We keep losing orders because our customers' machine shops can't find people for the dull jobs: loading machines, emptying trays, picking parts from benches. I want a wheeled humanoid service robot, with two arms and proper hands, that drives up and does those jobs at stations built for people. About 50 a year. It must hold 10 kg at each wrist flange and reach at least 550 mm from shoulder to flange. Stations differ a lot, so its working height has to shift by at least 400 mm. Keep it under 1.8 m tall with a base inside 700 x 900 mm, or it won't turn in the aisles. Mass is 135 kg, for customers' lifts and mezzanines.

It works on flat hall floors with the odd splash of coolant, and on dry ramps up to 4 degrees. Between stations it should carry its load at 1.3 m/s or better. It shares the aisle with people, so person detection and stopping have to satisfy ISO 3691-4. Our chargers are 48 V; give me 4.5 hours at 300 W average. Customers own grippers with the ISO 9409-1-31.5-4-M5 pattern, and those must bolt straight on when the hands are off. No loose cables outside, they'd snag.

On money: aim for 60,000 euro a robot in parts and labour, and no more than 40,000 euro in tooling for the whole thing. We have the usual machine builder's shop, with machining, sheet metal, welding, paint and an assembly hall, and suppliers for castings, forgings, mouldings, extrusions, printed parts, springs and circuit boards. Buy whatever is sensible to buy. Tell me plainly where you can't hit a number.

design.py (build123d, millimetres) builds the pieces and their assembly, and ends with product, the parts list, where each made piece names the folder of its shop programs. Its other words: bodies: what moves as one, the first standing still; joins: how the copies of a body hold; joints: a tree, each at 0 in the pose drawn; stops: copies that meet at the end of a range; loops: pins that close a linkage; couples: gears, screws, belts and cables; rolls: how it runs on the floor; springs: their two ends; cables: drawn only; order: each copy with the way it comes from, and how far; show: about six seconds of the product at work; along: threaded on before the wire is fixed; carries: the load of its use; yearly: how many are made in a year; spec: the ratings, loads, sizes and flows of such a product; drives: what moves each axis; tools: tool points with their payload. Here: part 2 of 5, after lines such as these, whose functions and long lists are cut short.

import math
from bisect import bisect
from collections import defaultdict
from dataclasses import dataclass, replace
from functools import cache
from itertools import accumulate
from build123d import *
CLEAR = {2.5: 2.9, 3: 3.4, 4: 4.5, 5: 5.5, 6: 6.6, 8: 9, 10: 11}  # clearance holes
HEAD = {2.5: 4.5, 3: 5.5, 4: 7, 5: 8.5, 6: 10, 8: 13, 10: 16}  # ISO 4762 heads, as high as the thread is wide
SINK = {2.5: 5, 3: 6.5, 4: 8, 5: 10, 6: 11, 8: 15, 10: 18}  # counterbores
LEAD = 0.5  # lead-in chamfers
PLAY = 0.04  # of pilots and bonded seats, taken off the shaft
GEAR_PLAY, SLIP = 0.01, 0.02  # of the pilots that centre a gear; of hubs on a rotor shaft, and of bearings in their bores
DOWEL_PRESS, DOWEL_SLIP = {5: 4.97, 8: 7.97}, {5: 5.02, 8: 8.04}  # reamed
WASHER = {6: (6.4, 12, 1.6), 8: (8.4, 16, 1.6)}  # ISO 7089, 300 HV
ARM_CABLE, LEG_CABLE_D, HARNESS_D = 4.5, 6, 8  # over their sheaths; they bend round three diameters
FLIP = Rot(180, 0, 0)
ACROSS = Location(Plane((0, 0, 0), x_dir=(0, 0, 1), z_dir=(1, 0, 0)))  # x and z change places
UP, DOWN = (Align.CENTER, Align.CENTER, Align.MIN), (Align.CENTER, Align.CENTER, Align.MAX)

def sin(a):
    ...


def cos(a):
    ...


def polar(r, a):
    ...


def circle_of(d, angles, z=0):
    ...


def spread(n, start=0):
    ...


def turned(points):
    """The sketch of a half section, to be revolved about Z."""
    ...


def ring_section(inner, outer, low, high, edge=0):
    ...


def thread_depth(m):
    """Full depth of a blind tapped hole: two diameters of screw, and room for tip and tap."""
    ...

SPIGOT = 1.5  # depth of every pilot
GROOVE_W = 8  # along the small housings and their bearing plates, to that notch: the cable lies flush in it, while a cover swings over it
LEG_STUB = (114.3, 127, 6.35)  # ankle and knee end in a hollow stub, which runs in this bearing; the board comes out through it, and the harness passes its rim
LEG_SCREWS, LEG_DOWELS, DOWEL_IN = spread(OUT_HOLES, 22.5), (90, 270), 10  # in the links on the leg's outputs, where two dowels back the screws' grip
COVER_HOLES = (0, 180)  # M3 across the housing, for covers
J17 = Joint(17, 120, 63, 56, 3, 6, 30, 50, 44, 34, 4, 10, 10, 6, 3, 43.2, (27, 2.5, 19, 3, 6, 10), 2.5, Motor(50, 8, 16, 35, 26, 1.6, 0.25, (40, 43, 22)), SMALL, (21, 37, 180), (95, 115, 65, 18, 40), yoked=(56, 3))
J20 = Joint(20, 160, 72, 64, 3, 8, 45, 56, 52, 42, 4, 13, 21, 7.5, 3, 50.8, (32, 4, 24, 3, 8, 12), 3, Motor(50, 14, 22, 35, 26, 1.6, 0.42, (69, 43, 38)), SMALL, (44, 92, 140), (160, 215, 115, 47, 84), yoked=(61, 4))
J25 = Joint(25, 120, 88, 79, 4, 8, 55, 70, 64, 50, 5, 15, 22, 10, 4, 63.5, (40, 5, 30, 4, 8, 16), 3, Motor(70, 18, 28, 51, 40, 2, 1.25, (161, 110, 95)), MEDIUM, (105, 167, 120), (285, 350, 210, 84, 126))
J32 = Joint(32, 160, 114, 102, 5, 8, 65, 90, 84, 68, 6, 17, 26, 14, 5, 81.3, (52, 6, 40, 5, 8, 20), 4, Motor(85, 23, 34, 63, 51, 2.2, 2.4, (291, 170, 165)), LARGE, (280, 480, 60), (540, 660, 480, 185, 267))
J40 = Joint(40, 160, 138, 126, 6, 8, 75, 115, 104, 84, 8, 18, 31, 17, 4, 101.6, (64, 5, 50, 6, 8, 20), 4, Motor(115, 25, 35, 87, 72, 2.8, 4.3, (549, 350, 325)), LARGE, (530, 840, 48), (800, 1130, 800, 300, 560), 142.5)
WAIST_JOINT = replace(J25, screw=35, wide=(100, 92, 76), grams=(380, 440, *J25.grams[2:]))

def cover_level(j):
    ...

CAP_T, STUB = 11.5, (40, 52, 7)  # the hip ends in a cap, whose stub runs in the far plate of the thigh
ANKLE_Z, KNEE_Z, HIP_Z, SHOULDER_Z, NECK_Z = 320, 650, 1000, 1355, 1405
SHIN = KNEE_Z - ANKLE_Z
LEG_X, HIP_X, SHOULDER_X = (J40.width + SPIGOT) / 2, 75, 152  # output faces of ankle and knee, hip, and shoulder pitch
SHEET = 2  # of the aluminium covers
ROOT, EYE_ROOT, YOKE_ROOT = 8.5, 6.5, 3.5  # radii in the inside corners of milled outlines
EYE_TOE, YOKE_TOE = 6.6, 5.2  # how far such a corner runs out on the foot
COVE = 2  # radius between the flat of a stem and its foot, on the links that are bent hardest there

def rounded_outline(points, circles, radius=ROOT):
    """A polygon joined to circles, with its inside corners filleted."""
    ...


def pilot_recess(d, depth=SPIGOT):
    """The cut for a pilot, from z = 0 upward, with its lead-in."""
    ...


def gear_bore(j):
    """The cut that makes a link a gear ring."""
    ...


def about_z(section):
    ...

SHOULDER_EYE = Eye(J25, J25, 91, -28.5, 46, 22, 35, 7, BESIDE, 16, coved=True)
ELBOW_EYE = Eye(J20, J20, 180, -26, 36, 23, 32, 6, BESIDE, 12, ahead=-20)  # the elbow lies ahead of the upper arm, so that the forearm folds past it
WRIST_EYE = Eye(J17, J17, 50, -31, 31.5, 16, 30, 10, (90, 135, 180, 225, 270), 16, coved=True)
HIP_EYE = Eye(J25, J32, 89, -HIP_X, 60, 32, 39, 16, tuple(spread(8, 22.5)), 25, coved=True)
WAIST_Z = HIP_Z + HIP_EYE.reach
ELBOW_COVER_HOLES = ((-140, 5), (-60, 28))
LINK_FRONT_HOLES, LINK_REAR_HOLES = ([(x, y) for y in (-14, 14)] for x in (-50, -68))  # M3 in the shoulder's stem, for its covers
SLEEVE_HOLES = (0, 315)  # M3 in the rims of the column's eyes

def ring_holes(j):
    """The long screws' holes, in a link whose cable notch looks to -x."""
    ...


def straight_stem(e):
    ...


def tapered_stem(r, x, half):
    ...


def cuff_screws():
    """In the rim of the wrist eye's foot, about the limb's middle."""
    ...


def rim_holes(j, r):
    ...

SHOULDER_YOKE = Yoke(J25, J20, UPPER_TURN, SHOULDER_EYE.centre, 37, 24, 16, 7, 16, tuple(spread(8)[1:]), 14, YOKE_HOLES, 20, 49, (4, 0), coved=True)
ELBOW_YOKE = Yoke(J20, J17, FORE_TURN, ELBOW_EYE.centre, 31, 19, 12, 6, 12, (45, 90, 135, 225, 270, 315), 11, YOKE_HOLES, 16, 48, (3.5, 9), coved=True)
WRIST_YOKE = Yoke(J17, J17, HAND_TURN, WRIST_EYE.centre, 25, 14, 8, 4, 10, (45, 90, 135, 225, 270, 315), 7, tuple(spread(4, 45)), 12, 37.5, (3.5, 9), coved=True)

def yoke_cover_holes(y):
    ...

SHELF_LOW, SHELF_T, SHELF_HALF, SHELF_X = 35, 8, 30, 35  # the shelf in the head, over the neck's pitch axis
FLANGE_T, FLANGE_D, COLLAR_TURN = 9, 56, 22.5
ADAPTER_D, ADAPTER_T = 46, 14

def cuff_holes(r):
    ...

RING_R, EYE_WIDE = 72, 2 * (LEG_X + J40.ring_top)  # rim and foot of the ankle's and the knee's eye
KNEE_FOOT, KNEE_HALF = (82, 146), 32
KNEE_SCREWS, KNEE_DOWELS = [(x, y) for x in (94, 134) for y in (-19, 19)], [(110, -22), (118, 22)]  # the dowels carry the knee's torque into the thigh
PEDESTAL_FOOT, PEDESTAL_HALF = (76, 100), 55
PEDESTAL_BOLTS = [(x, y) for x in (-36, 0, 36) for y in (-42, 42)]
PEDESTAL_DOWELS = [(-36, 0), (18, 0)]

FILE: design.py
GUARD_FACE, GUARD_SCREWS = J40.ring_top - EYE_WIDE, [(-83, y) for y in (-17, 17)]  # on the side of the pedestal's foot, where the column's cables rise


def column_eye(foot, half):
    with BuildPart(mode=Mode.PRIVATE) as eye:
        extrude(Pos(0, 0, J40.ring_top) * rounded_outline([(-foot[1], -half), *tapered_stem(RING_R, -foot[0], half), (-foot[1], half)], [(0, 0, RING_R)]), EYE_WIDE, dir=(0, 0, -1))
        with Locations((-foot[0], 0, J40.ring_low)):
            Box(foot[0] + RING_R + 1, 2 * RING_R + 2, EYE_WIDE, align=(Align.MIN, Align.CENTER, Align.MAX), mode=Mode.SUBTRACT)
        revolve(gear_bore(J40), Axis.Z, mode=Mode.SUBTRACT)
        with Locations(*ring_holes(J40)):
            Hole(CLEAR[J40.m] / 2, J40.ring_h)
        with Locations(*rim_holes(J40, RING_R)):
            Hole(1.5, thread_depth(3))
    return eye.part


def make_pedestal():
    with BuildPart() as eye:
        add(column_eye(PEDESTAL_FOOT, PEDESTAL_HALF))
        with Locations(*[Pos(-PEDESTAL_FOOT[1], y, x - LEG_X) * ACROSS for x, y in PEDESTAL_BOLTS]):
            Cylinder(5, thread_depth(10), align=UP, mode=Mode.SUBTRACT)
        with Locations(*[Pos(-PEDESTAL_FOOT[1], y, x - LEG_X) * ACROSS for x, y in PEDESTAL_DOWELS]):
            Cylinder(DOWEL_PRESS[8] / 2, 14, align=UP, mode=Mode.SUBTRACT)
        with Locations(*[Pos(*p, GUARD_FACE) * FLIP for p in GUARD_SCREWS]):
            Hole(1.5, thread_depth(3))
    return eye.part


def make_ankle_guard():
    """A short square tube round the cables, from the grommet up to the ankle's housing; the shin's cheek passes 1.5 beside it."""
    low, high = -89.5, -69.6
    with BuildPart() as guard:
        add([brick((low, high), (-10.5, 10.5), (GUARD_FACE - 17.5, GUARD_FACE)), brick((low, -77), (-22, 22), (GUARD_FACE - 2, GUARD_FACE))])
        add(brick((low - 1, high + 1), (-9, 9), (GUARD_FACE - 16, GUARD_FACE - 2)), mode=Mode.SUBTRACT)
        with Locations(*[Pos(*p, GUARD_FACE - 2) * FLIP for p in GUARD_SCREWS]):
            Hole(CLEAR[3] / 2, 2)
    return guard.part


THIGH_COVER_HOLES = [(x, 764) for x in (-30, 30)]  # in the knee eye's back


def make_knee_eye():
    with BuildPart() as eye:
        add(column_eye(KNEE_FOOT, KNEE_HALF))
        for z, turn, side in ((J40.ring_top, Rot(), -1), (J40.ring_top - EYE_WIDE, FLIP, 1)):
            with Locations(*[Pos(-x, y, z) * turn for x, y in KNEE_SCREWS]):
                Hole(4, thread_depth(8))
            with Locations(*[Pos(-x, side * y, z) * turn for x, y in KNEE_DOWELS]):
                Hole(DOWEL_PRESS[8] / 2, 14)
        with BuildSketch(Plane.XZ):
            with Locations((-sum(KNEE_FOOT) / 2, -LEG_X)):
                RectangleRounded(42, 46, 9)
        extrude(amount=KNEE_HALF, both=True, mode=Mode.SUBTRACT)
        with Locations(*[Pos(KNEE_Z - z, KNEE_HALF, x - LEG_X) * Rot(-90, 0, 0) for x, z in THIGH_COVER_HOLES]):
            Hole(1.5, thread_depth(3))
    return eye.part


CHEEK_X, CHEEK_T, CHEEK_R, CHEEK_WAIST = LEG_X - SPIGOT, 15, 80, 58
SHIN_TUBE, SHIN_TUBE_AT = (76, 52, 64), (140, -26)  # outside, bore and screw circle; above and behind the ankle
FAIRING_POSTS = [(240, -62), (86, 50)]
CHEEK_COVER_HOLES = [(-68, 0), (165, 36), (SHIN + 68, 0)]
CHEEK_POCKET, CHANNEL_W = 10, 18  # the washers on the outputs lie as deep as the harness


def cheek_outline(inset=0):
    r, big = CHEEK_R - inset, ((SHIN / 2) ** 2 + CHEEK_WAIST**2 - CHEEK_R**2) / (2 * (CHEEK_R - CHEEK_WAIST))
    x, y = polar(r, math.degrees(math.atan2(big + CHEEK_WAIST, SHIN / 2)))
    with BuildSketch() as outline:
        with BuildLine():
            Line((0, -r), (SHIN, -r))
            ThreePointArc((SHIN, -r), (SHIN + r, 0), (SHIN - x, y))
            ThreePointArc((SHIN - x, y), (SHIN / 2, CHEEK_WAIST - inset), (x, y))
            ThreePointArc((x, y), (-r, 0), (0, -r))
        make_face()
    return outline.sketch


def cheek(hand):
    """Its inner face lies on z = 0; hand turns the outline over for the far side."""
    tube = (SHIN_TUBE_AT[0], hand * SHIN_TUBE_AT[1])
    with BuildPart(mode=Mode.PRIVATE) as plate:
        extrude(cheek_outline() if hand > 0 else FLIP * cheek_outline(), CHEEK_T, dir=(0, 0, 1))
        chamfer(plate.faces().sort_by(Axis.Z)[-1].edges(), 2)
        add(Pos(*tube) * about_z(pilot_recess(SHIN_TUBE[0])), mode=Mode.SUBTRACT)
        with Locations((*tube, CHEEK_T)):
            with Locations(*circle_of(SHIN_TUBE[2], spread(4, 45))):
                CounterBoreHole(CLEAR[6] / 2, SINK[6] / 2, 6.5)
        with Locations(*[(x, hand * y, CHEEK_T) for x, y in FAIRING_POSTS]):
            CounterBoreHole(CLEAR[3] / 2, SINK[3] / 2, CHEEK_T - 4)
        with Locations(*[(x, hand * y, CHEEK_T) for x, y in CHEEK_COVER_HOLES]):
            Hole(1.5, thread_depth(3))
        with BuildSketch(Plane.XY.offset(CHEEK_T)):
            with Locations((222, hand * -2)):
                RectangleRounded(84, 84, 12)
        extrude(amount=-CHEEK_POCKET, mode=Mode.SUBTRACT)
    return plate.part


CHEEK_CHANNEL = [(0, 0), (62, 0), (108, SHIN_TUBE_AT[1]), (200, SHIN_TUBE_AT[1]), (250, 0), (SHIN, 0)]


def make_shin_drive_cheek():
    with BuildPart() as plate:
        add(cheek(1))
        for x in (0, SHIN):
            add(Pos(x, 0) * about_z(pilot_recess(J40.out_d)), mode=Mode.SUBTRACT)
            with Locations((x, 0, CHEEK_T)):
                Hole(14)
                with Locations(*circle_of(J40.out_pcd, LEG_SCREWS)):
                    CounterBoreHole(CLEAR[8] / 2, WASHER[8][1] / 2 + 0.5, CHEEK_POCKET)
                with Locations(*circle_of(J40.out_pcd, LEG_DOWELS)):
                    Hole(DOWEL_SLIP[8] / 2)
        with BuildSketch(Plane.XY.offset(CHEEK_T)):  # the harness runs in this channel
            for a, b in zip(CHEEK_CHANNEL, CHEEK_CHANNEL[1:]):
                SlotCenterPoint(((a[0] + b[0]) / 2, (a[1] + b[1]) / 2), b, CHANNEL_W)
        extrude(amount=-CHEEK_POCKET, mode=Mode.SUBTRACT)
    return plate.part


def stub_seat(bearing, fit):
    r, wide = (bearing[1] + fit) / 2, bearing[2]
    return turned([(0, 0), (r + LEAD, 0), (r, LEAD), (r, wide), (r - 1.5, wide), (r - 1.5, CHEEK_T), (0, CHEEK_T)])


def make_shin_idle_cheek():
    """Like all thin bearings here, its two are bonded in, as a press fit on both rings would pinch them."""
    with BuildPart() as plate:
        add(cheek(-1))
        for x in (0, SHIN):
            add(Pos(x, 0) * about_z(stub_seat(LEG_STUB, PLAY)), mode=Mode.SUBTRACT)
    return plate.part


def shin_tube_section():
    outside, bore, _ = SHIN_TUBE
    return ring_section(bore, outside - PLAY, -LEG_X, LEG_X, LEAD)


def make_shin_tube():
    with BuildPart() as tube:
        revolve(turned(shin_tube_section()), Axis.Z)
        for end in (Rot(), FLIP):
            with Locations(*[end * Pos(*p) for p in circle_of(SHIN_TUBE[2], spread(4, 45), LEG_X)]):
                Hole(3, thread_depth(6))
    return tube.part


def make_cheek_cover():
    """Turned over, it fits the far cheek too."""
    with BuildPart() as cover:
        extrude(cheek_outline(2), SHEET, dir=(0, 0, 1))
        with Locations(*CHEEK_COVER_HOLES):
            Hole(CLEAR[3] / 2)
    return cover.part


THIGH_R, THIGH_T, THIGH_CRANK = 52, 12, (-155, -55)  # its eye and thickness; where it cranks outward, below the hip
THIGH_IN, THIGH_OUT = EYE_WIDE / 2, HIP_X - SPIGOT
HIP_SINK = 3.5  # of the washers on the hip's output


def thigh_profile():
    """The plate seen from the front, as (x, z) corners."""
    low, (a, b) = KNEE_Z + KNEE_FOOT[0] - HIP_Z, THIGH_CRANK
    inner = [(low, THIGH_IN), (a, THIGH_IN), (b, THIGH_OUT), (THIGH_R, THIGH_OUT)]
    return inner + [(x, z + THIGH_T) for x, z in inner[::-1]]


def thigh_plate(hand):
    low = thigh_profile()[0][0]
    with BuildPart(mode=Mode.PRIVATE) as plate:
        extrude(rounded_outline([(low, -KNEE_HALF), (0, -KNEE_HALF), (0, KNEE_HALF), (low, KNEE_HALF)], [(0, 0, THIGH_R)]), 100, dir=(0, 0, 1))
        with BuildSketch(Plane.XZ):
            Polygon(*thigh_profile(), align=None)
        extrude(amount=THIGH_R + 1, both=True, mode=Mode.INTERSECT)
        with Locations(*[(KNEE_Z - HIP_Z + x, y, THIGH_IN + THIGH_T) for x, y in KNEE_SCREWS]):
            CounterBoreHole(CLEAR[8] / 2, SINK[8] / 2, THIGH_T - 5, THIGH_T)
        with Locations(*[(KNEE_Z - HIP_Z + x, y, THIGH_IN + THIGH_T) for x, y in KNEE_DOWELS]):
            Hole(DOWEL_SLIP[8] / 2, THIGH_T)
        with Locations(Pos(0, -hand * THIGH_R, THIGH_OUT + 8) * Rot(90 * hand, 0, 0)):
            Hole(1.5, thread_depth(3))
    return plate.part


def make_thigh_drive_plate():
    with BuildPart() as plate:
        add(thigh_plate(1))
        add(Pos(0, 0, THIGH_OUT) * about_z(pilot_recess(J32.out_d)), mode=Mode.SUBTRACT)
        with Locations((0, 0, THIGH_OUT + THIGH_T)):
            Hole(14)
            with Locations(*circle_of(J32.out_pcd, LEG_SCREWS)):
                CounterBoreHole(CLEAR[6] / 2, WASHER[6][1] / 2 + 0.5, HIP_SINK)
            with Locations(*circle_of(J32.out_pcd, LEG_DOWELS)):
                Hole(DOWEL_SLIP[8] / 2)
    return plate.part


def make_thigh_idle_plate():
    with BuildPart() as plate:
        add(thigh_plate(-1))
        add(Pos(0, 0, THIGH_OUT) * about_z(stub_seat(STUB, SLIP)), mode=Mode.SUBTRACT)
    return plate.part


CHEST_HALF, CHEST_T = 50, 6  # the chest's plates lie this far before and behind the column
BLOCK_SCREWS, BLOCK_DOWELS, WAIST_SCREWS, WAIST_DOWELS, NECK_SCREWS, NECK_DOWELS = [(-y, y) for y in (27, 14, 41, 24, 24, 12)]  # dowels in the rear plate place each block
CHEST_DOWEL_DEPTH = 7


def block_holes(j, spots):
    return [Pos(side * CHEST_HALF, y, j.ring_top - j.ring_h / 2) * Rot(0, 90 * side, 0) for side in (-1, 1) for y in spots]


def ring_block(j, half, corner, m, spots, pins):
    """A gear ring that is screwed between the chest's plates, which lie across x. It fits either way round."""
    with BuildPart() as block:
        with BuildSketch(Plane.XY.offset(j.ring_low)):
            Rectangle(2 * CHEST_HALF, 2 * half)
            chamfer(vertices(), corner)
        extrude(amount=j.ring_h)
        revolve(gear_bore(j), Axis.Z, mode=Mode.SUBTRACT)
        with Locations(*circle_of(j.pcd, j.holes, j.ring_top)):
            Hole(CLEAR[j.m] / 2)
        with Locations(*block_holes(j, spots)):
            Hole(m / 2, thread_depth(m))
        with Locations(*block_holes(j, pins)):
            Hole(DOWEL_SLIP[5] / 2, CHEST_DOWEL_DEPTH)
    return block.part


def make_joint_block():
    return ring_block(J25, 46, 11, 8, BLOCK_SCREWS, BLOCK_DOWELS)


def make_waist_block():
    j = WAIST_JOINT
    with BuildPart() as block:
        add(ring_block(j, j.race[0] / 2, 3, 8, WAIST_SCREWS, WAIST_DOWELS))
        with Locations(*circle_of(j.pcd, j.holes, j.ring_top)):
            Hole(HEAD[j.m] / 2 + 0.25, j.ring_top - j.head_seat)
        with Locations(*circle_of(j.race[1], j.race_holes, j.ring_top)):
            Hole(j.m / 2, thread_depth(j.m))
    return block.part


TRAY_SCREWS = (-42, 42)


def make_neck_block():
    with BuildPart() as block:
        add(ring_block(J17, 34, 3, 4, NECK_SCREWS, NECK_DOWELS))
        with Locations(*[(x, 0, J17.ring_top) for x in TRAY_SCREWS]):
            Hole(1.5)
    return block.part


BLOCK_MID, NECK_MID = (j.ring_top - j.ring_h / 2 for j in (J25, J17))


def at_shoulder(hand, spots):
    return [(hand * (SHOULDER_X + BLOCK_MID), SHOULDER_Z + z) for z in spots]


def at_waist(spots):
    return [(x, WAIST_Z - BLOCK_MID) for x in spots]


def at_neck(spots):
    return [(x, NECK_Z + NECK_MID) for x in spots]


CHEST_SCREWS = at_shoulder(-1, BLOCK_SCREWS) + at_shoulder(1, BLOCK_SCREWS) + at_waist(WAIST_SCREWS)
CHEST_DOWELS = at_shoulder(-1, BLOCK_DOWELS) + at_shoulder(1, BLOCK_DOWELS) + at_waist(WAIST_DOWELS) + at_neck(NECK_DOWELS)
FAN_Z, FAN_HOLES, STOP_Z, COMPUTER_Z = 1180, 50, 1280, 1230
CHEST_BOARD, CHEST_BOARD_X, CHEST_BOARD_HOLES = (150, 44), 5, [(x, y) for x in (-47, 47) for y in (-14, 14)]  # behind the computer; the body's harness branches on it
CHEST_PLUGS = {"left arm": (-31, 16), "waist": (-8, 16), "neck": (8, 16), "right arm": (31, 16), "left arm signals": (-63, 17), "waist signals": (-63, 6), "neck signals": (63, 6), "right arm signals": (63, 17),
               "body": (0, -15), "body signals": (20, -17), "body stop": (34, -17), "stop": (63, -17), "front stop": (-63, -17), "fan": (63, -6), "computer": (-28, -17)}
CHEST_TAPPED = {"board": [(CHEST_BOARD_X + x, COMPUTER_Z + y) for x, y in CHEST_BOARD_HOLES], "fan": [(x * FAN_HOLES / 2, FAN_Z + z * FAN_HOLES / 2) for x in (-1, 1) for z in (-1, 1)], "computer": [(x, COMPUTER_Z) for x in (-64, 64)],
                "cover": [(x, z) for x, z in ((-92, 1335), (92, 1335), (-42, 1140), (42, 1140))]}
CHEST_OUTLINE = [(54, 1107), (54, 1150), (135, 1315), (135, 1393)]


def make_chest_plate():
    """Drawn flat, with y for the height above the floor. A key reaches the screws of the board through the other plate."""
    with BuildPart() as plate:
        with BuildSketch():
            Polygon(*CHEST_OUTLINE, *[(-x, y) for x, y in CHEST_OUTLINE[::-1]], align=None)
            with Locations((0, 1306)):
                RectangleRounded(140, 108, 15, mode=Mode.SUBTRACT)
            for d, spots in ((56, [(0, FAN_Z)]), (CLEAR[8], CHEST_SCREWS), (DOWEL_PRESS[5], CHEST_DOWELS), (CLEAR[4], at_neck(NECK_SCREWS)), (CLEAR[4], [(-x, z) for x, z in CHEST_TAPPED["board"]]),
                             (3, CHEST_TAPPED["cover"] + CHEST_TAPPED["board"]), (4, CHEST_TAPPED["fan"] + CHEST_TAPPED["computer"])):
                with Locations(*spots):
                    Circle(d / 2, mode=Mode.SUBTRACT)
        extrude(amount=CHEST_T)
    return plate.part


# ---------------------------------------------------------------- the skin: lofted bodies, and what is cut from them
WALL, SEAM = 2.5, 0.4
BOSS_D, WELL_D, BOSS_FLOOR = 10, 6.5, 2  # round the covers' M3 screws
POST_D, POST_FLOOR, POST_CLEAR, TAPPING = 9, 3, 3.6, (2.9, 13)  # round the thread-forming screws that hold two halves together; ISO 273 coarse
LEFT, RIGHT, ABOVE, BELOW = 1, -1, 1, -1


def section(x, half, low, high, n_low, n_high, shift):
    """The outline across X at x, widest at z = 0. n: 2 an ellipse, 3 full, 6 nearly square."""
    edges = []
    for height, power in ((high, n_high), (low, n_low)):
        turns = [k * math.pi / 400 for k in range(401)]
        fine = [Vector(x, shift + half * math.copysign(abs(math.cos(t)) ** (2 / power), math.cos(t)), height * abs(math.sin(t)) ** (2 / power) * (0 < k < 400)) for k, t in enumerate(turns)]
        run = [0, *accumulate((b - a).length for a, b in zip(fine, fine[1:]))]
        spots = [(bisect(run, s := run[-1] * k / 14) - 1, s) for k in range(1, 14)]
        points = [fine[0], *(fine[i] + (fine[i + 1] - fine[i]) * ((s - run[i]) / (run[i + 1] - run[i])) for i, s in spots), fine[-1]]
        ways = [Vector(0, 0, math.copysign(run[-1] / 14, sign * height)) for sign in (1, -1)]
        edges.append(Edge.make_spline(points, ways, parameters=list(range(15)), scale=False))
    return Wire(edges)


def rounded(row, depth, how):
    """Rows that close an end over depth: a barrel about "y" or "z", or "flat" with an edge of that radius."""
    x, half, low, high, n_low, n_high, shift = row
    out = []
    for f in (0.12, 0.2, 0.3, 0.4, 0.5, 0.6, 0.7, 0.8, 0.87, 0.93, 0.97, 0.99, 1):
        full, edge = [(1 - (1 - f * f) ** (n / 2)) ** (1 / n) for n in (n_low, n_high)], abs(depth) * (1 - f)
        sizes = {"z": (half * f, low * full[0], high * full[1]), "y": (half * full[0], low * f, high * f), "flat": (half - edge, low + edge, high - edge)}[how]
        out.append((x + depth * (1 - math.sqrt(1 - f * f)), *sizes, n_low, n_high, shift))
    return out


def even(rows):
    """Rows at even steps, on curves that pass through the given ones and never overshoot them."""
    steps = [math.hypot(b[0] - a[0], max(abs(v - u) for u, v in zip(a[1:4], b[1:4]))) for a, b in zip(rows, rows[1:])]
    rates = [[(v - u) / h for u, v in zip(a, b)] for a, b, h in zip(rows, rows[1:], steps)]
    slopes = [rates[0], *([2 * p * q / (p + q) if p * q > 0 else 0 for p, q in zip(a, b)] for a, b in zip(rates, rates[1:])), rates[-1]]
    out, count = [], min(max(round(sum(steps) / 10), 16), 36)
    for i in range(count):
        s, k = i * sum(steps) / (count - 1), 0
        while k < len(steps) - 1 and s > steps[k]:
            s, k = s - steps[k], k + 1
        t, h = s / steps[k], steps[k]
        out.append([(1 + 2 * t) * (1 - t) ** 2 * a + t * (1 - t) ** 2 * h * p + t * t * (3 - 2 * t) * b + t * t * (t - 1) * h * q for a, b, p, q in zip(rows[k], rows[k + 1], slopes[k], slopes[k + 1])])
    return out


@cache
def lofted(rows, start=None, end=None, wall=0.0):
    """A smooth solid through rows (x, half width, low, high, n below, n above, shift); with wall, the room inside it, which runs past an open end."""
    rows = [(*row, 0)[:7] for row in rows]
    near = [(rows[max(k - 1, 0)], rows[min(k + 1, len(rows) - 1)]) for k in range(len(rows))]
    rows = [(row[0], *(row[i] - math.copysign(wall * math.hypot(1, (b[i] - a[i]) / (b[0] - a[0])), row[i]) for i in (1, 2, 3)), *row[4:]) for row, (a, b) in zip(rows, near)]
    for sign, how in ((1, start), (-1, end)):
        first, *rest = rows[::sign]
        first = (first[0] + sign * (wall if how else -bool(wall)), *first[1:])
        rows = ((rounded(first, sign * (how[0] - wall), how[1]) if how else [first]) + rest)[::sign]
    return Solid.make_loft([section(*row) for row in even(rows)])


def rod(d, low, high):
    return Solid.make_cylinder(d / 2, high - low, Plane.XY.offset(low))


def brick(x, y, z):
    return Solid.make_box(x[1] - x[0], y[1] - y[0], z[1] - z[0], Plane((x[0], y[0], z[0])))


def prism(sketch, low, high):
    return Solid.extrude(Pos(0, 0, low) * sketch.face(), (0, 0, high - low))


def polygon(points, radius=0, grow=0):
    with BuildSketch(mode=Mode.PRIVATE) as shape:
        Polygon(*points, align=None)
        if radius:
            fillet(vertices(), radius)
        if grow:
            offset(amount=grow)
    return shape.sketch


def both_sides(points):
    """An outline from its half at +y."""
    return [*points, *((x, -y) for x, y in points[::-1])]


def less(solid, *cuts):
    with BuildPart(mode=Mode.PRIVATE) as rest:
        add(solid)
        for cut in cuts:
            add(cut, mode=Mode.SUBTRACT)
    return rest.part


def half_of(whole, side, at=0, seam=SEAM):
    with BuildPart() as half:
        add(whole)
        add(brick((-2000, 2000), (-500, 500), sorted((at + side * seam / 2, -side * 500))), mode=Mode.SUBTRACT)
    return half.part


def bosses(frames, reach=60):
    """Each frame stands on the metal that the screw goes into, and looks outward."""
    return [f * rod(BOSS_D, 0, reach) for f in frames]


def wells(frames, reach=60):
    return [f * about_z(turned([(0, -1), (CLEAR[3] / 2, -1), (CLEAR[3] / 2, BOSS_FLOOR), (WELL_D / 2, BOSS_FLOOR), (WELL_D / 2, reach), (0, reach)])) for f in frames]


def post_holes(spots, split):
    """A well in the upper half, and a pilot hole in the lower."""
    pilot, deep = 0.42 * TAPPING[0], POST_FLOOR - TAPPING[1] - 2
    hole = about_z(turned([(0, deep), (pilot, deep), (pilot, -1.2), (POST_CLEAR / 2, -0.5), (POST_CLEAR / 2, POST_FLOOR), (WELL_D / 2, POST_FLOOR), (WELL_D / 2, 120), (0, 120)]))
    return [Pos(*p, split) * hole for p in spots]


# ---------------------------------------------------------------- lights: a frosted guide, flush at z = 0, over an LED strip
JOINT_RING, FACE_RING, SHORT_BAR, LONG_BAR = ("ring", 56, 47), ("ring", 68, 54), ("bar", 84, 13), ("bar", 125, 13)
GUIDE_T, LED_T = 3, 1.6


def glow(light, grow=0):
    kind, a, b = light
    with BuildSketch(mode=Mode.PRIVATE) as shape:
        if kind == "ring":
            Circle(a / 2 + grow)
            Circle(b / 2 - grow, mode=Mode.SUBTRACT)
        else:
            SlotOverall(a + 2 * grow, b + 2 * grow)
    return shape.sketch


def light_lead(light):
    kind, a, b = light
    return ((a + b) / 4 if kind == "ring" else a / 2 - b, 0, -GUIDE_T - LED_T)


def make_light_guide(light):
    with BuildPart() as guide:
        extrude(glow(light), GUIDE_T)
    return guide.part


def make_led_strip(light):
    with BuildPart() as strip:
        extrude(glow(light, -1), LED_T - 0.2)
    return strip.part


def light_pad(light, at):
    return at * prism(glow(light, WALL), -GUIDE_T - LED_T - 2, 10)


def light_pocket(light, at):
    return [at * prism(glow(light, 0.2), -GUIDE_T, 10), at * prism(glow(light, -0.8), -GUIDE_T - LED_T, 0), at * Pos(*light_lead(light)) * rod(2.4, -6, 1)]


# ---------------------------------------------------------------- arm covers: x along the limb, z along the joint's axis, the limb's middle at z = 0
SHOULDER_ROWS = ((-59, 59, -94, 56, 6, 4), (12, 58, -94, 56, 6, 4), (44, 53, -92, 54, 4.6, 3.4), (92, 46, -62, 47, 2.6, 2.4), (141.5, 42.5, -42.5, 42.5, 2, 2))
FOREARM_ROWS = ((-44, 44, -86, 73, 6, 3), (10, 44, -86, 72, 6, 3), (38, 42, -81, 59, 4.4, 2.6), (80, 38.5, -49, 41, 2.4, 2.2), (120.5, 37, -37, 37, 2, 2))
LINK_ROWS = ((-83.8, 34, -34, 34, 2, 2), (-79, 32.5, -32.5, 32.5, 2, 2), (-73, 27.5, -25, 25, 2.2, 2.2), (-66, 26, -21.5, 21.5, 2.6, 2.6), (-54, 27, -21.5, 21.5, 2.6, 2.6), (-34, 31, -21.5, 21.5, 2.6, 2.6))
UPPER_ARM_ROWS = ((-ELBOW_EYE.reach - 0.5, 42.5, -42.5, 42.5, 2, 2, 20), (-130, 42, -42, 42, 2, 2, 20), (-100, 39.5, -41, 41, 2.1, 2.1, 21), (-80, 35.5, -39.5, 39.5, 2.3, 2.3, 23.5),
                  (-62, 30, -36.5, 36.5, 2.6, 2.6, 26.5), (-48, 28, -32, 32, 3.2, 3.2, 25.5), (-30, 26.2, -25.5, 25.5, 4.5, 4.5, 23.4), (2, 23, -23, 23, 5, 5, 20.6))
CUFF_ROWS = ((-51.7, 35.5, -35.5, 35.5, 2, 2), (-34, 35, -46, 38, 2.6, 2.6), (-14, 34.5, -54, 48, 3.4, 4.5), (34.5, 34.5, -53, 50, 3.6, 4.5))
WRIST_ROWS = ((-35.5, 35.5, -44, 42.5, 2.3, 6), (8, 35.5, -44, 42.5, 2.3, 6), (44, 35.5, -42.5, 42.5, 2.3, 4.2), (74, 35.5, -38.5, 39, 2.1, 2.5), (102, 35.5, -35.5, 35.5, 2, 2))
SHOULDER_LIGHT, ELBOW_LIGHT = Pos(0, 0, 55.6), Pos(0, 0, -85.4) * FLIP
SWING_GAP = 0.8  # between covers that move on each other
DRUM_R, DRUM_Z, DRUM_EDGE = 60, (-96, -40.5), 12  # the shoulder link's drum, over the roll motor
SHROUD_R, SHROUD_TOP, ROLL_SWING = 54, 22.5, (-15, 150)  # from the drum forward round the gear, as far as the yoke's swing leaves room
CROWN_EDGE, ARMPIT_X = ((2, -10), (51, -64)), 53  # the shoulder cover is open for the link's swing, from this edge on top, in x and z, round to the armpit
TONGUE_R, TONGUE_HALF, FORK_END, ELBOW_SWING = 44, 24, 47, (0, 135)  # the upper arm's end, and the forearm's fork round it
WRIST_WALL, CHEEK_LOW, WRIST_SWING = 2, 25.8, (-80, 80)  # the wrist's cheek lies over the cuff from this height


def yoke_cover_screws(y):
    """Two into the yoke's foot and two into the motor housing behind it."""
    middle = Pos(0, 0, -y.centre)
    return [middle * f for f in yoke_cover_holes(y)] + [middle * y.next * Rot(0, 0, a) * Pos(y.turn.d / 2, 0, cover_level(y.turn)) * Rot(0, 90, 0) for a in COVER_HOLES]


def yoke_cover(y, rows, cuts, light=None, linings=(), wall=WALL):
    """linings: what stays solid inside, to close the cuts."""
    barrel, screwed = (rows[0][1], "z"), yoke_cover_screws(y)
    room = less(lofted(rows, barrel, wall=wall), *linings, *bosses(screwed), *([light_pad(JOINT_RING, light)] if light else []))
    return less(lofted(rows, barrel), room, *cuts, *wells(screwed), *(light_pocket(JOINT_RING, light) if light else []))


def drum(r, low, high, edges):
    """A cylinder with its lower and its upper edge rounded."""
    with BuildPart(mode=Mode.PRIVATE) as body:
        add(rod(2 * r, low, high))
        for end, radius in zip((0, -1), edges):
            if radius:
                fillet(body.faces().sort_by(Axis.Z)[end].edges(), radius)
    return body.part


def swing(r, span):
    """What a limb of that half width sweeps as it bends, from +x toward -y."""
    half = (span[1] - span[0]) / 2
    with BuildSketch(mode=Mode.PRIVATE) as swept:
        Circle(r)
        Polygon((0, 0), *both_sides([polar(r, half + 90), polar(r / sin(20), half + 20), (3 * r, 3 * r)])[::-1], align=None)
    return Rot(0, 0, -span[0] - half) * swept.sketch


def link_screws(side):
    return [(Rot() if side == ABOVE else FLIP) * Pos(x, y, J25.ring_h / 2) for x, y in (LINK_FRONT_HOLES if side == ABOVE else LINK_REAR_HOLES)]


@cache
def link_cover():
    """A waisted neck over the shoulder's stem and its screws, which runs on round the gear into the drum."""
    e, (low, high) = SHOULDER_EYE, DRUM_Z
    heads_x = SHOULDER_YOKE.root - J20.yoked[1] - SWING_GAP  # the shroud ends in ramps, which clear the screws of the yoke's foot
    below, above = ([polar(heads_x / cos(a), end - 90 + sign * a) for a in (32, 72)] for end, sign in zip(ROLL_SWING, (-1, 1)))
    with BuildPart(mode=Mode.PRIVATE) as skin:
        add(drum(SHROUD_R, high - 1, SHROUD_TOP, (0, 2)))
        add(prism(polygon([(0, 0), *above, *below[::-1]]), low, -low), mode=Mode.INTERSECT)
        add(drum(DRUM_R, low, high, (DRUM_EDGE, 2)))
        add(lofted(LINK_ROWS))
    with BuildSketch(mode=Mode.PRIVATE) as stem:
        add(straight_stem(e))
        offset(amount=0.2)
    heads = ACROSS * rod(J25.out_pcd + HEAD[J25.out_m] + 1, e.root - 1, e.root + J25.out_m + 0.4)
    coves = ACROSS * rod(2 * math.hypot(e.half + EYE_TOE, J25.ring_h / 2 + COVE), e.root - 1, e.root + COVE / 2)  # room for the radii at the stem's root
    cable_way = brick((-J25.d / 2 - ARM_CABLE - 1.5, 0), (-GROOVE_W / 2, GROOVE_W / 2), (high - 2 * WALL, 0))
    return less(skin.part, drum(DRUM_R - WALL, low + WALL, high - WALL, (DRUM_EDGE - WALL, 0)), rod(J25.d + 1, high - 2 * WALL, -low), prism(stem.sketch, -J25.ring_h / 2, J25.ring_h / 2),
                heads, coves, cable_way, *wells(link_screws(ABOVE) + link_screws(BELOW), 20))


def make_link_cover(hand, side):
    with BuildPart() as cover:
        add(half_of(link_cover(), side))
        if hand == RIGHT:
            mirror(about=Plane.XZ, mode=Mode.REPLACE)
    return cover.part


def drum_seat(grow):
    """The room for the link's drum, in the back of the shoulder cover."""
    return rod(2 * (DRUM_R + SWING_GAP + grow), DRUM_Z[0] - 10, DRUM_Z[1] + SWING_GAP + grow)


@cache
def shoulder_cover():
    low, high = DRUM_Z[0] - 20, SHROUD_TOP + SWING_GAP
    throat = less(brick((ARMPIT_X - 1, ARMPIT_X + WALL), (-70, -20), (low, high)), ACROSS * rod(J20.d + 1, 0, 70), brick((0, 70), (-J20.d / 2 - 0.5, 1), (0, 70)))
    linings = [less(drum_seat(WALL), rod(2 * (SHROUD_R + SWING_GAP), low - 1, high)), throat]
    crown = polygon([(-90, high), (-90, low), (CROWN_EDGE[1][0], low), *CROWN_EDGE[::-1], (CROWN_EDGE[0][0], high)], 14)
    armpit = polygon([(-90, high), (-90, low), (ARMPIT_X, low), (ARMPIT_X, high)], 14)
    cuts = [Rot(90, 0, 0) * prism(crown, -70, 30), Rot(90, 0, 0) * prism(armpit, 20, 70), drum_seat(0)]
    return yoke_cover(SHOULDER_YOKE, SHOULDER_ROWS, cuts, SHOULDER_LIGHT, linings)


def make_shoulder_cover(hand, side):
    with BuildPart() as cover:
        add(half_of(shoulder_cover(), side))
        if hand == RIGHT:
            mirror(about=Plane.XZ, mode=Mode.REPLACE)
    return cover.part


def upper_arm_screws():
    return [turn * Pos(x, y * sign, J20.ring_h / 2) for x, y in ELBOW_COVER_HOLES for turn, sign in ((Rot(), 1), (FLIP, -1))]


def fork_room(grow):
    """On both sides of the upper arm's drum."""
    room = prism(swing(FOREARM_ROWS[0][1] + SWING_GAP + grow, ELBOW_SWING), TONGUE_HALF - grow, 60)
    return [room, room.mirror(Plane.XY)]


@cache
def upper_arm_cover():
    """A tube that tapers into the drum round the elbow."""
    with BuildPart(mode=Mode.PRIVATE) as skin:
        add(lofted(UPPER_ARM_ROWS))
        add(drum(TONGUE_R, -TONGUE_HALF, TONGUE_HALF, (0, 0)))
    room = less(lofted(UPPER_ARM_ROWS, wall=WALL), *fork_room(WALL), *bosses(upper_arm_screws()))
    return less(skin.part, *fork_room(0), room, rod(2 * (TONGUE_R - WALL), -30, 30), *wells(upper_arm_screws()))


def make_upper_arm_cover(side):
    return half_of(upper_arm_cover(), side)


@cache
def forearm_cover():
    return yoke_cover(ELBOW_YOKE, FOREARM_ROWS, [brick((-60, FORK_END), (-60, 60), (-TONGUE_HALF - 1, TONGUE_HALF + 1))], ELBOW_LIGHT)


def make_forearm_cover(side):
    return half_of(forearm_cover(), side)


@cache
def cuff():
    """It deepens from the forearm's ring to a round end over the wrist's motor, and is stepped for the cheek."""
    e, end = WRIST_EYE, (CUFF_ROWS[-1][1], "z")
    step, lining = (prism(swing(WRIST_ROWS[0][1] + gap, WRIST_SWING), CHEEK_LOW - gap, 60) for gap in (SWING_GAP, SWING_GAP + WRIST_WALL))
    room = less(lofted(CUFF_ROWS, None, end, WRIST_WALL), lining, *(f * brick((-BOSS_D, BOSS_D / 2), (-BOSS_D / 2, BOSS_D / 2), (0, 20)) for f in cuff_screws()))
    return less(lofted(CUFF_ROWS, None, end), room, step, rod(e.bend.d + 0.6, 0, 60), *wells(cuff_screws()))


def make_cuff(side):
    return half_of(cuff(), side)


@cache
def wrist_cover():
    """A tube that tapers to the collar, with a cheek over the yoke's blade."""
    y = WRIST_YOKE
    end_wall = less(brick((0, y.root + WRIST_WALL), (-40, 40), (-60, -y.turn.d / 4)), ACROSS * rod(y.turn.d + 0.6, -1, y.back))
    return yoke_cover(y, WRIST_ROWS, [Rot(0, 0, 180) * prism(swing(CUFF_ROWS[-1][1] + SWING_GAP, WRIST_SWING), -60, CHEEK_LOW)], linings=[end_wall], wall=WRIST_WALL)


def make_wrist_cover(side):
    return half_of(wrist_cover(), side)


COLLAR_D, COLLAR_LOW = 80, -18
POD, POD_R, POD_Z, POD_TILT, POD_SCREWS = (36, 32, 54), 86, -7, 8, (-8, 8)  # the wrist camera: its size, its place, its lean from the hand, its two threads
POD_AT, POD_CAP, STALK = Pos(0, -POD_R, POD_Z) * Rot(POD_TILT, 0, 0), 26, (20, 25)

def collar_screws():
    return [Rot(0, 0, a) * Pos(FLANGE_D / 2 + 0.1, 0, FLANGE_T / 2) * Rot(0, 90, 0) for a in COVER_HOLES]


def make_wrist_collar():
    """The ring round the tool flange, with the stalk and the cap that carry the camera."""
    bore, r = FLANGE_D / 2 + 0.1, COLLAR_D / 2
    with BuildPart() as collar:
        with BuildSketch(Plane(POD_AT)):
            RectangleRounded(*POD[:2], 14)
        extrude(amount=-POD_CAP)
        fillet(faces().sort_by(Axis.Z)[0].edges(), 12)
        with BuildSketch(Plane.XZ.offset(r - 4)):
            with Locations((0, (COLLAR_LOW + FLANGE_T) / 2)):
                RectangleRounded(*STALK, 6)
        extrude(amount=POD_R - POD[1] / 4 - r)
        add(POD_AT * brick((-30, 30), (-30, POD[1] / 2 + 0.2), (0, 30)), mode=Mode.SUBTRACT)
        revolve(turned([(bore, -SPIGOT), (r - 5, -SPIGOT), (r - 5, COLLAR_LOW), (r, COLLAR_LOW, 2), (r, FLANGE_T, 3), (bore, FLANGE_T)]), Axis.Z)
        add(wells(collar_screws()) + wells([POD_AT * Pos(x, 0) * FLIP for x in POD_SCREWS]), mode=Mode.SUBTRACT)
        add(Pos(0, 0, FLANGE_T / 2) * Rot(90, 0, 0) * rod(4, 20, POD_R), mode=Mode.SUBTRACT)
    return collar.part


def make_wrist_camera():
    with BuildPart() as camera:
        with BuildSketch():
            RectangleRounded(*POD[:2], 14)
        extrude(amount=POD[2])
        fillet(faces().sort_by(Axis.Z)[-1].edges(), 8)
        with Locations(*[(x, 0, POD[2]) for x in (-5, 5)]):
            Hole(3.5, 1)
        with Locations(*[(x, 0) for x in POD_SCREWS]):
            Cylinder(1.5, 8, align=UP, mode=Mode.SUBTRACT)
    return camera.part


# ---------------------------------------------------------------- torso and thigh: x is the height, y across, z backward from the column
TORSO_ROWS = ((1100, 122, -73, 80, 4.5, 4.5), (1165, 131, -90, 86, 4.5, 4.5), (1262, 143, -100, 90, 4.5, 4.5), (1312, 154, -99, 90, 4.8, 4.8), (1358, 157, -96, 88, 5, 5), (1408, 157, -90, 84, 5, 5))
TORSO_ENDS, TORSO_WALL, BIB_T, SPLIT = ((14, "flat"), (16, "flat")), 3.2, 1.5, 2
BIB = both_sides([(1295, 64), (1380, 108), (1430, 122)])
COLLAR, COLLAR_RISE = both_sides([(1340, 44), (1386, 74)]), 1.2  # a raised band on the bib, under the neck
FLANK_SEAMS, GROOVE = ([(1272, 32), (1330, 36), (1400, 43)], [(1177, 29), (1164, 42.5), (1112, 42)]), 0.9  # they run on from both ends of each flank light; drawn square to the flank
FLANK_TURN = 45
TORSO_POSTS = both_sides([(1140, 90), (1295, 55)])
CHEST_LIGHT = Pos(1315, 0, -98.9) * Rot(0, 178, 0) * Rot(0, 0, 90)
FLANK_LIGHTS = [Pos(1224, side * 122, -80.4) * Rot(0, 4, side * 6) * Rot(180 + side * 43, 0, 0) for side in (1, -1)]
TORSO_STOPS, PANEL_T, PANEL_HOLE = (Pos(STOP_Z, 0, 89), Pos(1276, 43, -99) * FLIP), 2.2, 22.3  # on the back, and on the chest, beside the computer's cables
VENTS = [(FAN_Z + 9 * k, 0) for k in range(-3, 4)] + [(1345 + 9 * k, 0) for k in range(4)]


def torso_screws():
    return [Pos(z, x, CHEST_HALF + CHEST_T) for x, z in CHEST_TAPPED["cover"]]


def torso(wall=0.0):
    return lofted(TORSO_ROWS, *TORSO_ENDS, wall)


def neck_hollow(grow):
    """The dip round the neck, which falls toward the chest."""
    with BuildPart(mode=Mode.PRIVATE) as dip:
        add(prism(polygon(both_sides([(1372, 32), (1430, 73)]), grow=grow), -120, 52 + grow))
        floor = polygon([(1430, -130), (1430, 70), (1405, 70), (1405, -46), (1380, -86), (1380, -130)], grow=grow)
        add(Rot(90, 0, 0) * prism(floor, -90, 90), mode=Mode.INTERSECT)
    return dip.part


def tray_screws():
    return [Pos(NECK_Z + J17.ring_top, 0, z) * ACROSS for z in TRAY_SCREWS]


def make_neck_tray():
    with BuildPart() as tray:
        add(less(neck_hollow(WALL), neck_hollow(0)))
        add(torso(), mode=Mode.INTERSECT)
        add(bosses(tray_screws(), 11.5))
        add([ACROSS * rod(J17.d + 3, 1380, 1430), *wells(tray_screws())], mode=Mode.SUBTRACT)
    return tray.part


def bib_blank(grow, wall):
    return less(prism(polygon(BIB, 14, grow), -120, 50 + grow), torso(wall))


def make_bib():
    with BuildPart() as bib:
        add(bib_blank(0, BIB_T))
        add(torso(), mode=Mode.INTERSECT)
        with BuildPart():
            add(less(prism(polygon(COLLAR, 10), -120, -40), torso(BIB_T / 2)))
            add(Pos(0, 0, -COLLAR_RISE) * torso(), mode=Mode.INTERSECT)
        add([neck_hollow(WALL + SEAM), light_pocket(SHORT_BAR, CHEST_LIGHT)[0]], mode=Mode.SUBTRACT)
    return bib.part


def flank_grooves():
    with BuildSketch(mode=Mode.PRIVATE) as lines:
        for run in FLANK_SEAMS:
            for (x0, y0), (x1, y1) in zip(run, run[1:]):
                SlotCenterPoint(((x0 + x1) / 2, (y0 + y1) / 2), (x1, y1), 1.5 * GROOVE)
    blades = [Rot(FLANK_TURN, 0, 0) * prism(face, -200, -100) for face in lines.faces()]
    return [less(cutter, torso(GROOVE)) for left in blades for cutter in (left, left.mirror(Plane.XZ))]


@cache
def torso_cover():
    lights = [CHEST_LIGHT, *FLANK_LIGHTS]
    room = less(torso(TORSO_WALL), *bosses(torso_screws()), *(Pos(*p) * rod(POST_D, -120, 120) for p in TORSO_POSTS), *(light_pad(SHORT_BAR, at) for at in lights), *(at * rod(40, -4, 10) for at in TORSO_STOPS))
    openings = [ACROSS * rod(WAIST_JOINT.race[0] + 4, 1090, 1110), Pos(SHOULDER_Z, 0, 0) * Rot(90, 0, 0) * rod(2 * SHOULDER_EYE.foot_r + 3, -170, 170), neck_hollow(WALL + SEAM),
                *(at * cut for at in TORSO_STOPS for cut in (rod(PANEL_HOLE, -10, 10), rod(32, 0, 10), rod(34, -10, -PANEL_T))), *(Pos(*p) * Rot(0, 0, 90) * prism(glow(("bar", 70, 4)), 70, 110) for p in VENTS)]
    return less(torso(), room, bib_blank(SEAM, BIB_T + 0.1), *flank_grooves(), *openings, *wells(torso_screws()), *post_holes(TORSO_POSTS, SPLIT), *(cut for at in lights for cut in light_pocket(SHORT_BAR, at)))


def make_torso_cover(side):
    return half_of(torso_cover(), side, SPLIT, 0)


THIGH_ROWS = ((696, 68.5, -63, 70, 7, 7), (790, 68.5, -63, 67, 6, 6), (844, 71, -63, 66, 4.5, 4.5), (916, 88, -58, 68, 4.5, 4.5), (990, 110, -74, 74, 6, 6), (1075, 114, -75, 75, 11, 11))
THIGH_POSTS = both_sides([(764, 15), (885, 22), (1042, 95)])
THIGH_LIGHT = Pos(779, 0, -63) * FLIP
HIP_NOTCH = both_sides([(923, 56), (1000, 69), (1090, 69)])
HIP_AXIS = Pos(HIP_Z, 0, 0) * Rot(90, 0, 0)


def thigh_screws():
    return [Pos(z, x, KNEE_HALF) for x, z in THIGH_COVER_HOLES] + [Pos(HIP_Z, side * (THIGH_OUT + 8), THIGH_R) for side in (1, -1)]


@cache
def thigh_cover():
    barrel, sleeve, half = (75, "y"), HIP_EYE.ring_r + SHEET + 2.5, SLEEVE_HALF + SWING_GAP
    rim = brick((HIP_Z - 22, HIP_Z - 1), (-half - 2, half + 2), (-90, 90))  # keeps a wall beside the sleeve, where the notch narrows
    room = less(lofted(THIGH_ROWS, None, barrel, WALL), prism(polygon(HIP_NOTCH, 10, WALL), -90, 90), rim, *bosses(thigh_screws()), *(Pos(*p) * rod(POST_D, -90, 90) for p in THIGH_POSTS), light_pad(LONG_BAR, THIGH_LIGHT))
    openings = [prism(polygon(HIP_NOTCH, 10), -90, 90), HIP_AXIS * rod(2 * sleeve, -half, half), HIP_AXIS * rod(J32.d + 3, -75, 75), Pos(KNEE_Z - HIP_Z, 0, 0) * HIP_AXIS * rod(2 * (RING_R + SHEET + 1), -90, 90)]
    return less(lofted(THIGH_ROWS, None, barrel), room, *openings, *wells(thigh_screws()), *post_holes(THIGH_POSTS, SPLIT), *light_pocket(LONG_BAR, THIGH_LIGHT))


def make_thigh_cover(side):
    return half_of(thigh_cover(), side, SPLIT, 0)


FAIRING = [(62, -76), (284, -76), (252, -31), (94, 60), (62, 68), (78, 20), (78, -20)]  # above and behind the ankle; sloped in front, where the thigh folds in


def make_shin_fairing():
    with BuildPart() as fairing:
        with BuildSketch(Plane.XY.offset(-CHEEK_X)):
            add(polygon(FAIRING, 4))
            add(polygon(FAIRING, 4, -WALL), mode=Mode.SUBTRACT)
            for (x, y), lean in zip(FAIRING_POSTS, (-90, 30)):
                with Locations(Pos(x, y) * Rot(0, 0, lean)):
                    Circle(POST_D / 2)
                    Rectangle(12.5, WALL, align=(Align.MIN, Align.CENTER))
        extrude(amount=2 * CHEEK_X)
        with Locations(*[Pos(*p) * turn * Pos(0, 0, CHEEK_X) for p in FAIRING_POSTS for turn in (Rot(), FLIP)]):
            Hole(0.42 * TAPPING[0], TAPPING[1])
    return fairing.part


SLEEVES = {"Ankle": (RING_R, LEG_X, 100), "Knee": (RING_R, LEG_X, 122), "Hip": (HIP_EYE.ring_r, HIP_X, 142)}  # inside radius, the output's place, half the wrap
SLEEVE_HALF = 68


def sleeve_holes(name):
    """Angle and place along the axis of its screws."""
    j = J32 if name == "Hip" else J40
    return [(a, SLEEVES[name][1] + j.ring_top - j.ring_h / 2) for a in SLEEVE_HOLES]


def make_sleeve(name):
    r, _, wrap = SLEEVES[name]
    with BuildPart() as sleeve:
        revolve(Rot(0, 0, -wrap) * turned(ring_section(2 * r, 2 * (r + SHEET), -SLEEVE_HALF, SLEEVE_HALF)), Axis.Z, 2 * wrap)
        with Locations(*[Rot(0, 0, a) * Pos(r + SHEET, 0, z) * Rot(0, 90, 0) for a, z in sleeve_holes(name)]):
            Hole(CLEAR[3] / 2, 2 * SHEET)
    return sleeve.part


HOOD_R, HOOD_TOP, HOOD_Z, HOOD_EDGE = 42, HIP_EYE.reach - HIP_EYE.foot_t - 0.5, (-22, 55), 14  # it closes the hip's sleeve under the waist; z along the hip's axis
HOOD_SCREW = Pos(-60, HIP_EYE.half, J32.ring_top - J32.ring_h / 2) * Rot(-90, 0, 0)  # in the back of the hip eye's stem


def hood_body(wall):
    with BuildPart(mode=Mode.PRIVATE) as body:
        with BuildSketch(Plane.YZ.offset(wall - HOOD_TOP)):
            with Locations((0, HOOD_Z[0] - HIP_X)):
                Circle(HOOD_R - wall)
                Rectangle(2 * (HOOD_R - wall), HOOD_Z[1] - HOOD_Z[0] + wall, align=(Align.CENTER, Align.MIN))
        extrude(amount=HOOD_TOP - 30)
        fillet(faces().sort_by(Axis.X)[0].edges().sort_by(Axis.Z)[:-1], HOOD_EDGE - wall)
    return body.part


def make_hip_hood():
    """It slides on along the hip's axis, under the eye's foot, and passes the screws there and the root of the stem."""
    top, opening = (-HIP_EYE.reach, EYE_ROOT + 0.5 - HOOD_TOP), J25.out_pcd / 2 + 5
    with BuildPart() as hood:
        add(less(hood_body(0), less(hood_body(WALL), *bosses([HOOD_SCREW], 12))))
        add([rod(2 * (HIP_EYE.ring_r + SHEET + 0.05), -200, 0), HIP_EYE.foot * rod(2 * opening, 0, 30), brick(top, (-opening, opening), (-HIP_X, 0)), brick(top, (-50, 50), (J32.ring_low - COVE, 0)),
             *wells([HOOD_SCREW])], mode=Mode.SUBTRACT)
    return hood.part


# ---------------------------------------------------------------- the head: x backward from its pitch axis, z up from the middle of the face
FACE_UP, FACE_X, HEAD_SPLIT = 56, -48, -6
HEAD_ROWS = ((FACE_X, 93, -84, 83, 4.4, 4.4), (-24, 93, -84, 82, 4.4, 4.4), (25, 90, -82, 72, 4, 3.8), (60, 83, -73, 61, 3.6, 3.4), (102, 70, -58, 48, 3, 3))
HEAD_ENDS = ((13, "flat"), (22, "flat"))
VISOR, CAMERA_HOLE = (153, 136, 34), 34
FACE = Pos(FACE_X, 0, 0) * Rot(0, -90, 0) * Rot(0, 0, -90)  # looks forward, with x across
SPEAKER_D, SPEAKER = 40, Pos(HEAD_ROWS[-1][0] - WALL - 0.2, 0, 0) * ACROSS


def head_screws():
    return [Pos(side * SHELF_HALF, y, SHELF_LOW + SHELF_T / 2 - FACE_UP) * Rot(0, 90 * side, 0) for side in (-1, 1) for y in (-SHELF_X, SHELF_X)]


def visor_outline(grow=0):
    """Four long arcs, joined by round corners."""
    a, b, bulge = VISOR[0] / 2 + grow, VISOR[1] / 2 + grow, 7
    corners = [(a - bulge, b - bulge), (bulge - a, b - bulge), (bulge - a, bulge - b), (a - bulge, bulge - b)]
    with BuildSketch(mode=Mode.PRIVATE) as outline:
        with BuildLine():
            for p, middle, q in zip(corners, [(0, b), (-a, 0), (0, -b), (a, 0)], corners[1:] + corners[:1]):
                ThreePointArc(p, middle, q)
        make_face()
        fillet(vertices(), VISOR[2] + grow)
    return outline.sketch


def make_visor():
    with BuildPart() as visor:
        extrude(visor_outline(), GUIDE_T, dir=(0, 0, 1))
        Hole(FACE_RING[1] / 2 + 0.2)
    return visor.part


def make_camera_window():
    with BuildPart() as window:
        Cylinder(FACE_RING[2] / 2 - 0.2, GUIDE_T, align=UP)
    return window.part


@cache
def head_cover():
    room = less(lofted(HEAD_ROWS, *HEAD_ENDS, WALL), FACE * prism(visor_outline(WALL), -GUIDE_T - WALL, 5), light_pad(FACE_RING, FACE), *bosses(head_screws()[:2], 17), *bosses(head_screws()[2:], 90))
    neck = Pos(23, 0, 0) * prism(polygon(both_sides([(-55, 50), (56, 50)]), 10), -100, -FACE_UP + 4)
    sound = [SPEAKER * Pos(*p) * rod(3, -1, 6) for p in [(0, 0, 0), *circle_of(13, spread(6)), *circle_of(26, spread(12))]]
    return less(lofted(HEAD_ROWS, *HEAD_ENDS), room, FACE * prism(visor_outline(0.2), -GUIDE_T, 5), *light_pocket(FACE_RING, FACE)[1:], FACE * rod(CAMERA_HOLE, -10, 5), neck, *sound, *wells(head_screws(), 90))


def make_head_cover(side):
    with BuildPart() as half:
        add(head_cover())
        add(brick(sorted((HEAD_SPLIT + side * SEAM / 2, -side * 200)), (-120, 120), (-120, 120)), mode=Mode.SUBTRACT)
    return half.part


def make_head_camera():
    """It stands on z = 0 and looks along y."""
    with BuildPart() as camera:
        Box(42, 22, 26, align=UP)
        fillet(edges().filter_by(Axis.Y), 5)
        with Locations(Pos(0, 11, 13) * Rot(-90, 0, 0)):
            Cylinder(11, 10, align=UP)
        with Locations((-10, 0), (10, 0)):
            Cylinder(1.5, 6, align=UP, mode=Mode.SUBTRACT)
    return camera.part


def make_speaker():
    with BuildPart() as speaker:
        revolve(turned([(0, -5.5), (8.5, -5.5, LEAD), (8.5, -3.5), (16.7, -3.5), (17.2, -1.2), (SPEAKER_D / 2, -1.2), (SPEAKER_D / 2, 0), (17.4, 0), (16.4, -0.7), (6, -2.2), (0, -0.7)]), Axis.Z)
    return speaker.part


# ---------------------------------------------------------------- the hand, a bought unit: x along the fingers, z out of the palm, the left one's thumb at +y
PALM_ROWS = ((0, 31, -29, 29, 2, 2, 0), (16, 40, -29, 29, 2.1, 2.1, 0), (36, 47.5, -22, 24, 2.5, 2.5, 1), (54, 50, -17, 19, 2.9, 2.9, 2), (101, 49.5, -15, 16, 3.2, 3.2, 2))
PALM_END = (38, "z")  # it closes in an arc through the knuckles
KNUCKLES = {"index": (91, 24, 3), "middle": (102, 4, 0), "ring": (94, -16, -3), "little": (77, -35, -7)}  # place, and how far each fans out
FINGER_R, FINGER_W, LUG_W, ROD_SLOT = 8, 15, 8, 2.6
FINGER_BEND, THUMB_BEND, THUMB_OPEN = 80, 55, 70  # the open thumb stands at this angle to the palm
PHALANX = (39, 44)
CRANK = 5.5  # the rod's pins lie this far from the finger's joints
ROD_PINS = (polar(CRANK, -50), (PHALANX[0] + CRANK * cos(50), CRANK * sin(50)))
THUMB_AT, THUMB_BARREL = Pos(41, 25, 17), (22, 24)  # its swivel lies along x
THUMB_KNUCKLE = Pos(0, 0, 21) * Rot(-90, 0, 0) * Rot(0, 0, -THUMB_OPEN)


def knuckle_frame(x, y, fan):
    """x along the finger, z along its hinge; it bends toward y."""
    return Pos(x, y, 0) * Rot(0, 0, fan) * Rot(90, 0, 0)


def lug(back, pin):
    """A slotted tongue about z, whose stem lies at the angle back, with the pin of the rod."""
    with BuildPart(mode=Mode.PRIVATE) as tongue:
        Cylinder(FINGER_R, LUG_W)
        with Locations(Rot(0, 0, back)):
            Box(15, 2 * FINGER_R, LUG_W, align=(Align.MIN, Align.CENTER, Align.CENTER))
        Cylinder(FINGER_R + 0.6, ROD_SLOT, mode=Mode.SUBTRACT)
        Hole(1.55)
        with Locations(pin):
            Cylinder(1, LUG_W)
    return tongue.part


def make_palm(hand):
    with BuildPart() as palm:
        add(lofted(PALM_ROWS, None, PALM_END))
        half = FINGER_W / 2 + 0.4
        for name, spot in KNUCKLES.items():
            add(knuckle_frame(*spot) * brick((-FINGER_R - 1, 40), (-30, 30), (-half, half + 10 * (name == "little"))), mode=Mode.SUBTRACT)
        add([knuckle_frame(*p) * lug(180, ROD_PINS[0]) for p in KNUCKLES.values()])
        d, long = THUMB_BARREL
        add(THUMB_AT * brick((-long / 2 - 0.2, long / 2 + 0.2), (-d / 2 - 0.5, 40), (-d / 2 - 0.5, 40)), mode=Mode.SUBTRACT)
        add(THUMB_AT * ACROSS * rod(5, -long / 2 - 1, long / 2 + 1))
        add(ACROSS * rod(ADAPTER_D + 0.1, -1, ADAPTER_T + 6), mode=Mode.SUBTRACT)
        if hand == RIGHT:
            mirror(about=Plane.XZ, mode=Mode.REPLACE)
        add(wells([ACROSS * Rot(0, 0, 90 - 90 * hand - COLLAR_TURN) * f for f in cuff_holes(ADAPTER_D / 2 + 0.05)], 20), mode=Mode.SUBTRACT)
    return palm.part


def make_thumb_swivel():
    d, long = THUMB_BARREL
    with BuildPart() as swivel:
        add(ACROSS * about_z(turned(ring_section(5.1, d, -long / 2, long / 2, 1))))
        add(THUMB_KNUCKLE * lug(90 + THUMB_OPEN, ROD_PINS[0]))
    return swivel.part


def make_finger_root():
    with BuildPart() as link:
        with BuildSketch():
            SlotCenterPoint((PHALANX[0] / 2, 0), (0, 0), 2 * FINGER_R)
        extrude(amount=FINGER_W / 2, both=True)
        fillet(edges().filter_by(Plane.XY), 2.5)
        with Locations((PHALANX[0] / 2, 0)):
            Box(PHALANX[0], 2 * FINGER_R - 3, ROD_SLOT, mode=Mode.SUBTRACT)
        with Locations((0, 0), (PHALANX[0], 0)):
            Cylinder(FINGER_R + 3.6, LUG_W + 0.4, mode=Mode.SUBTRACT)
            with Locations((0, 0, 3.2), (0, 0, -3.2)):
                Cylinder(1.5, 3.2)
    return link.part
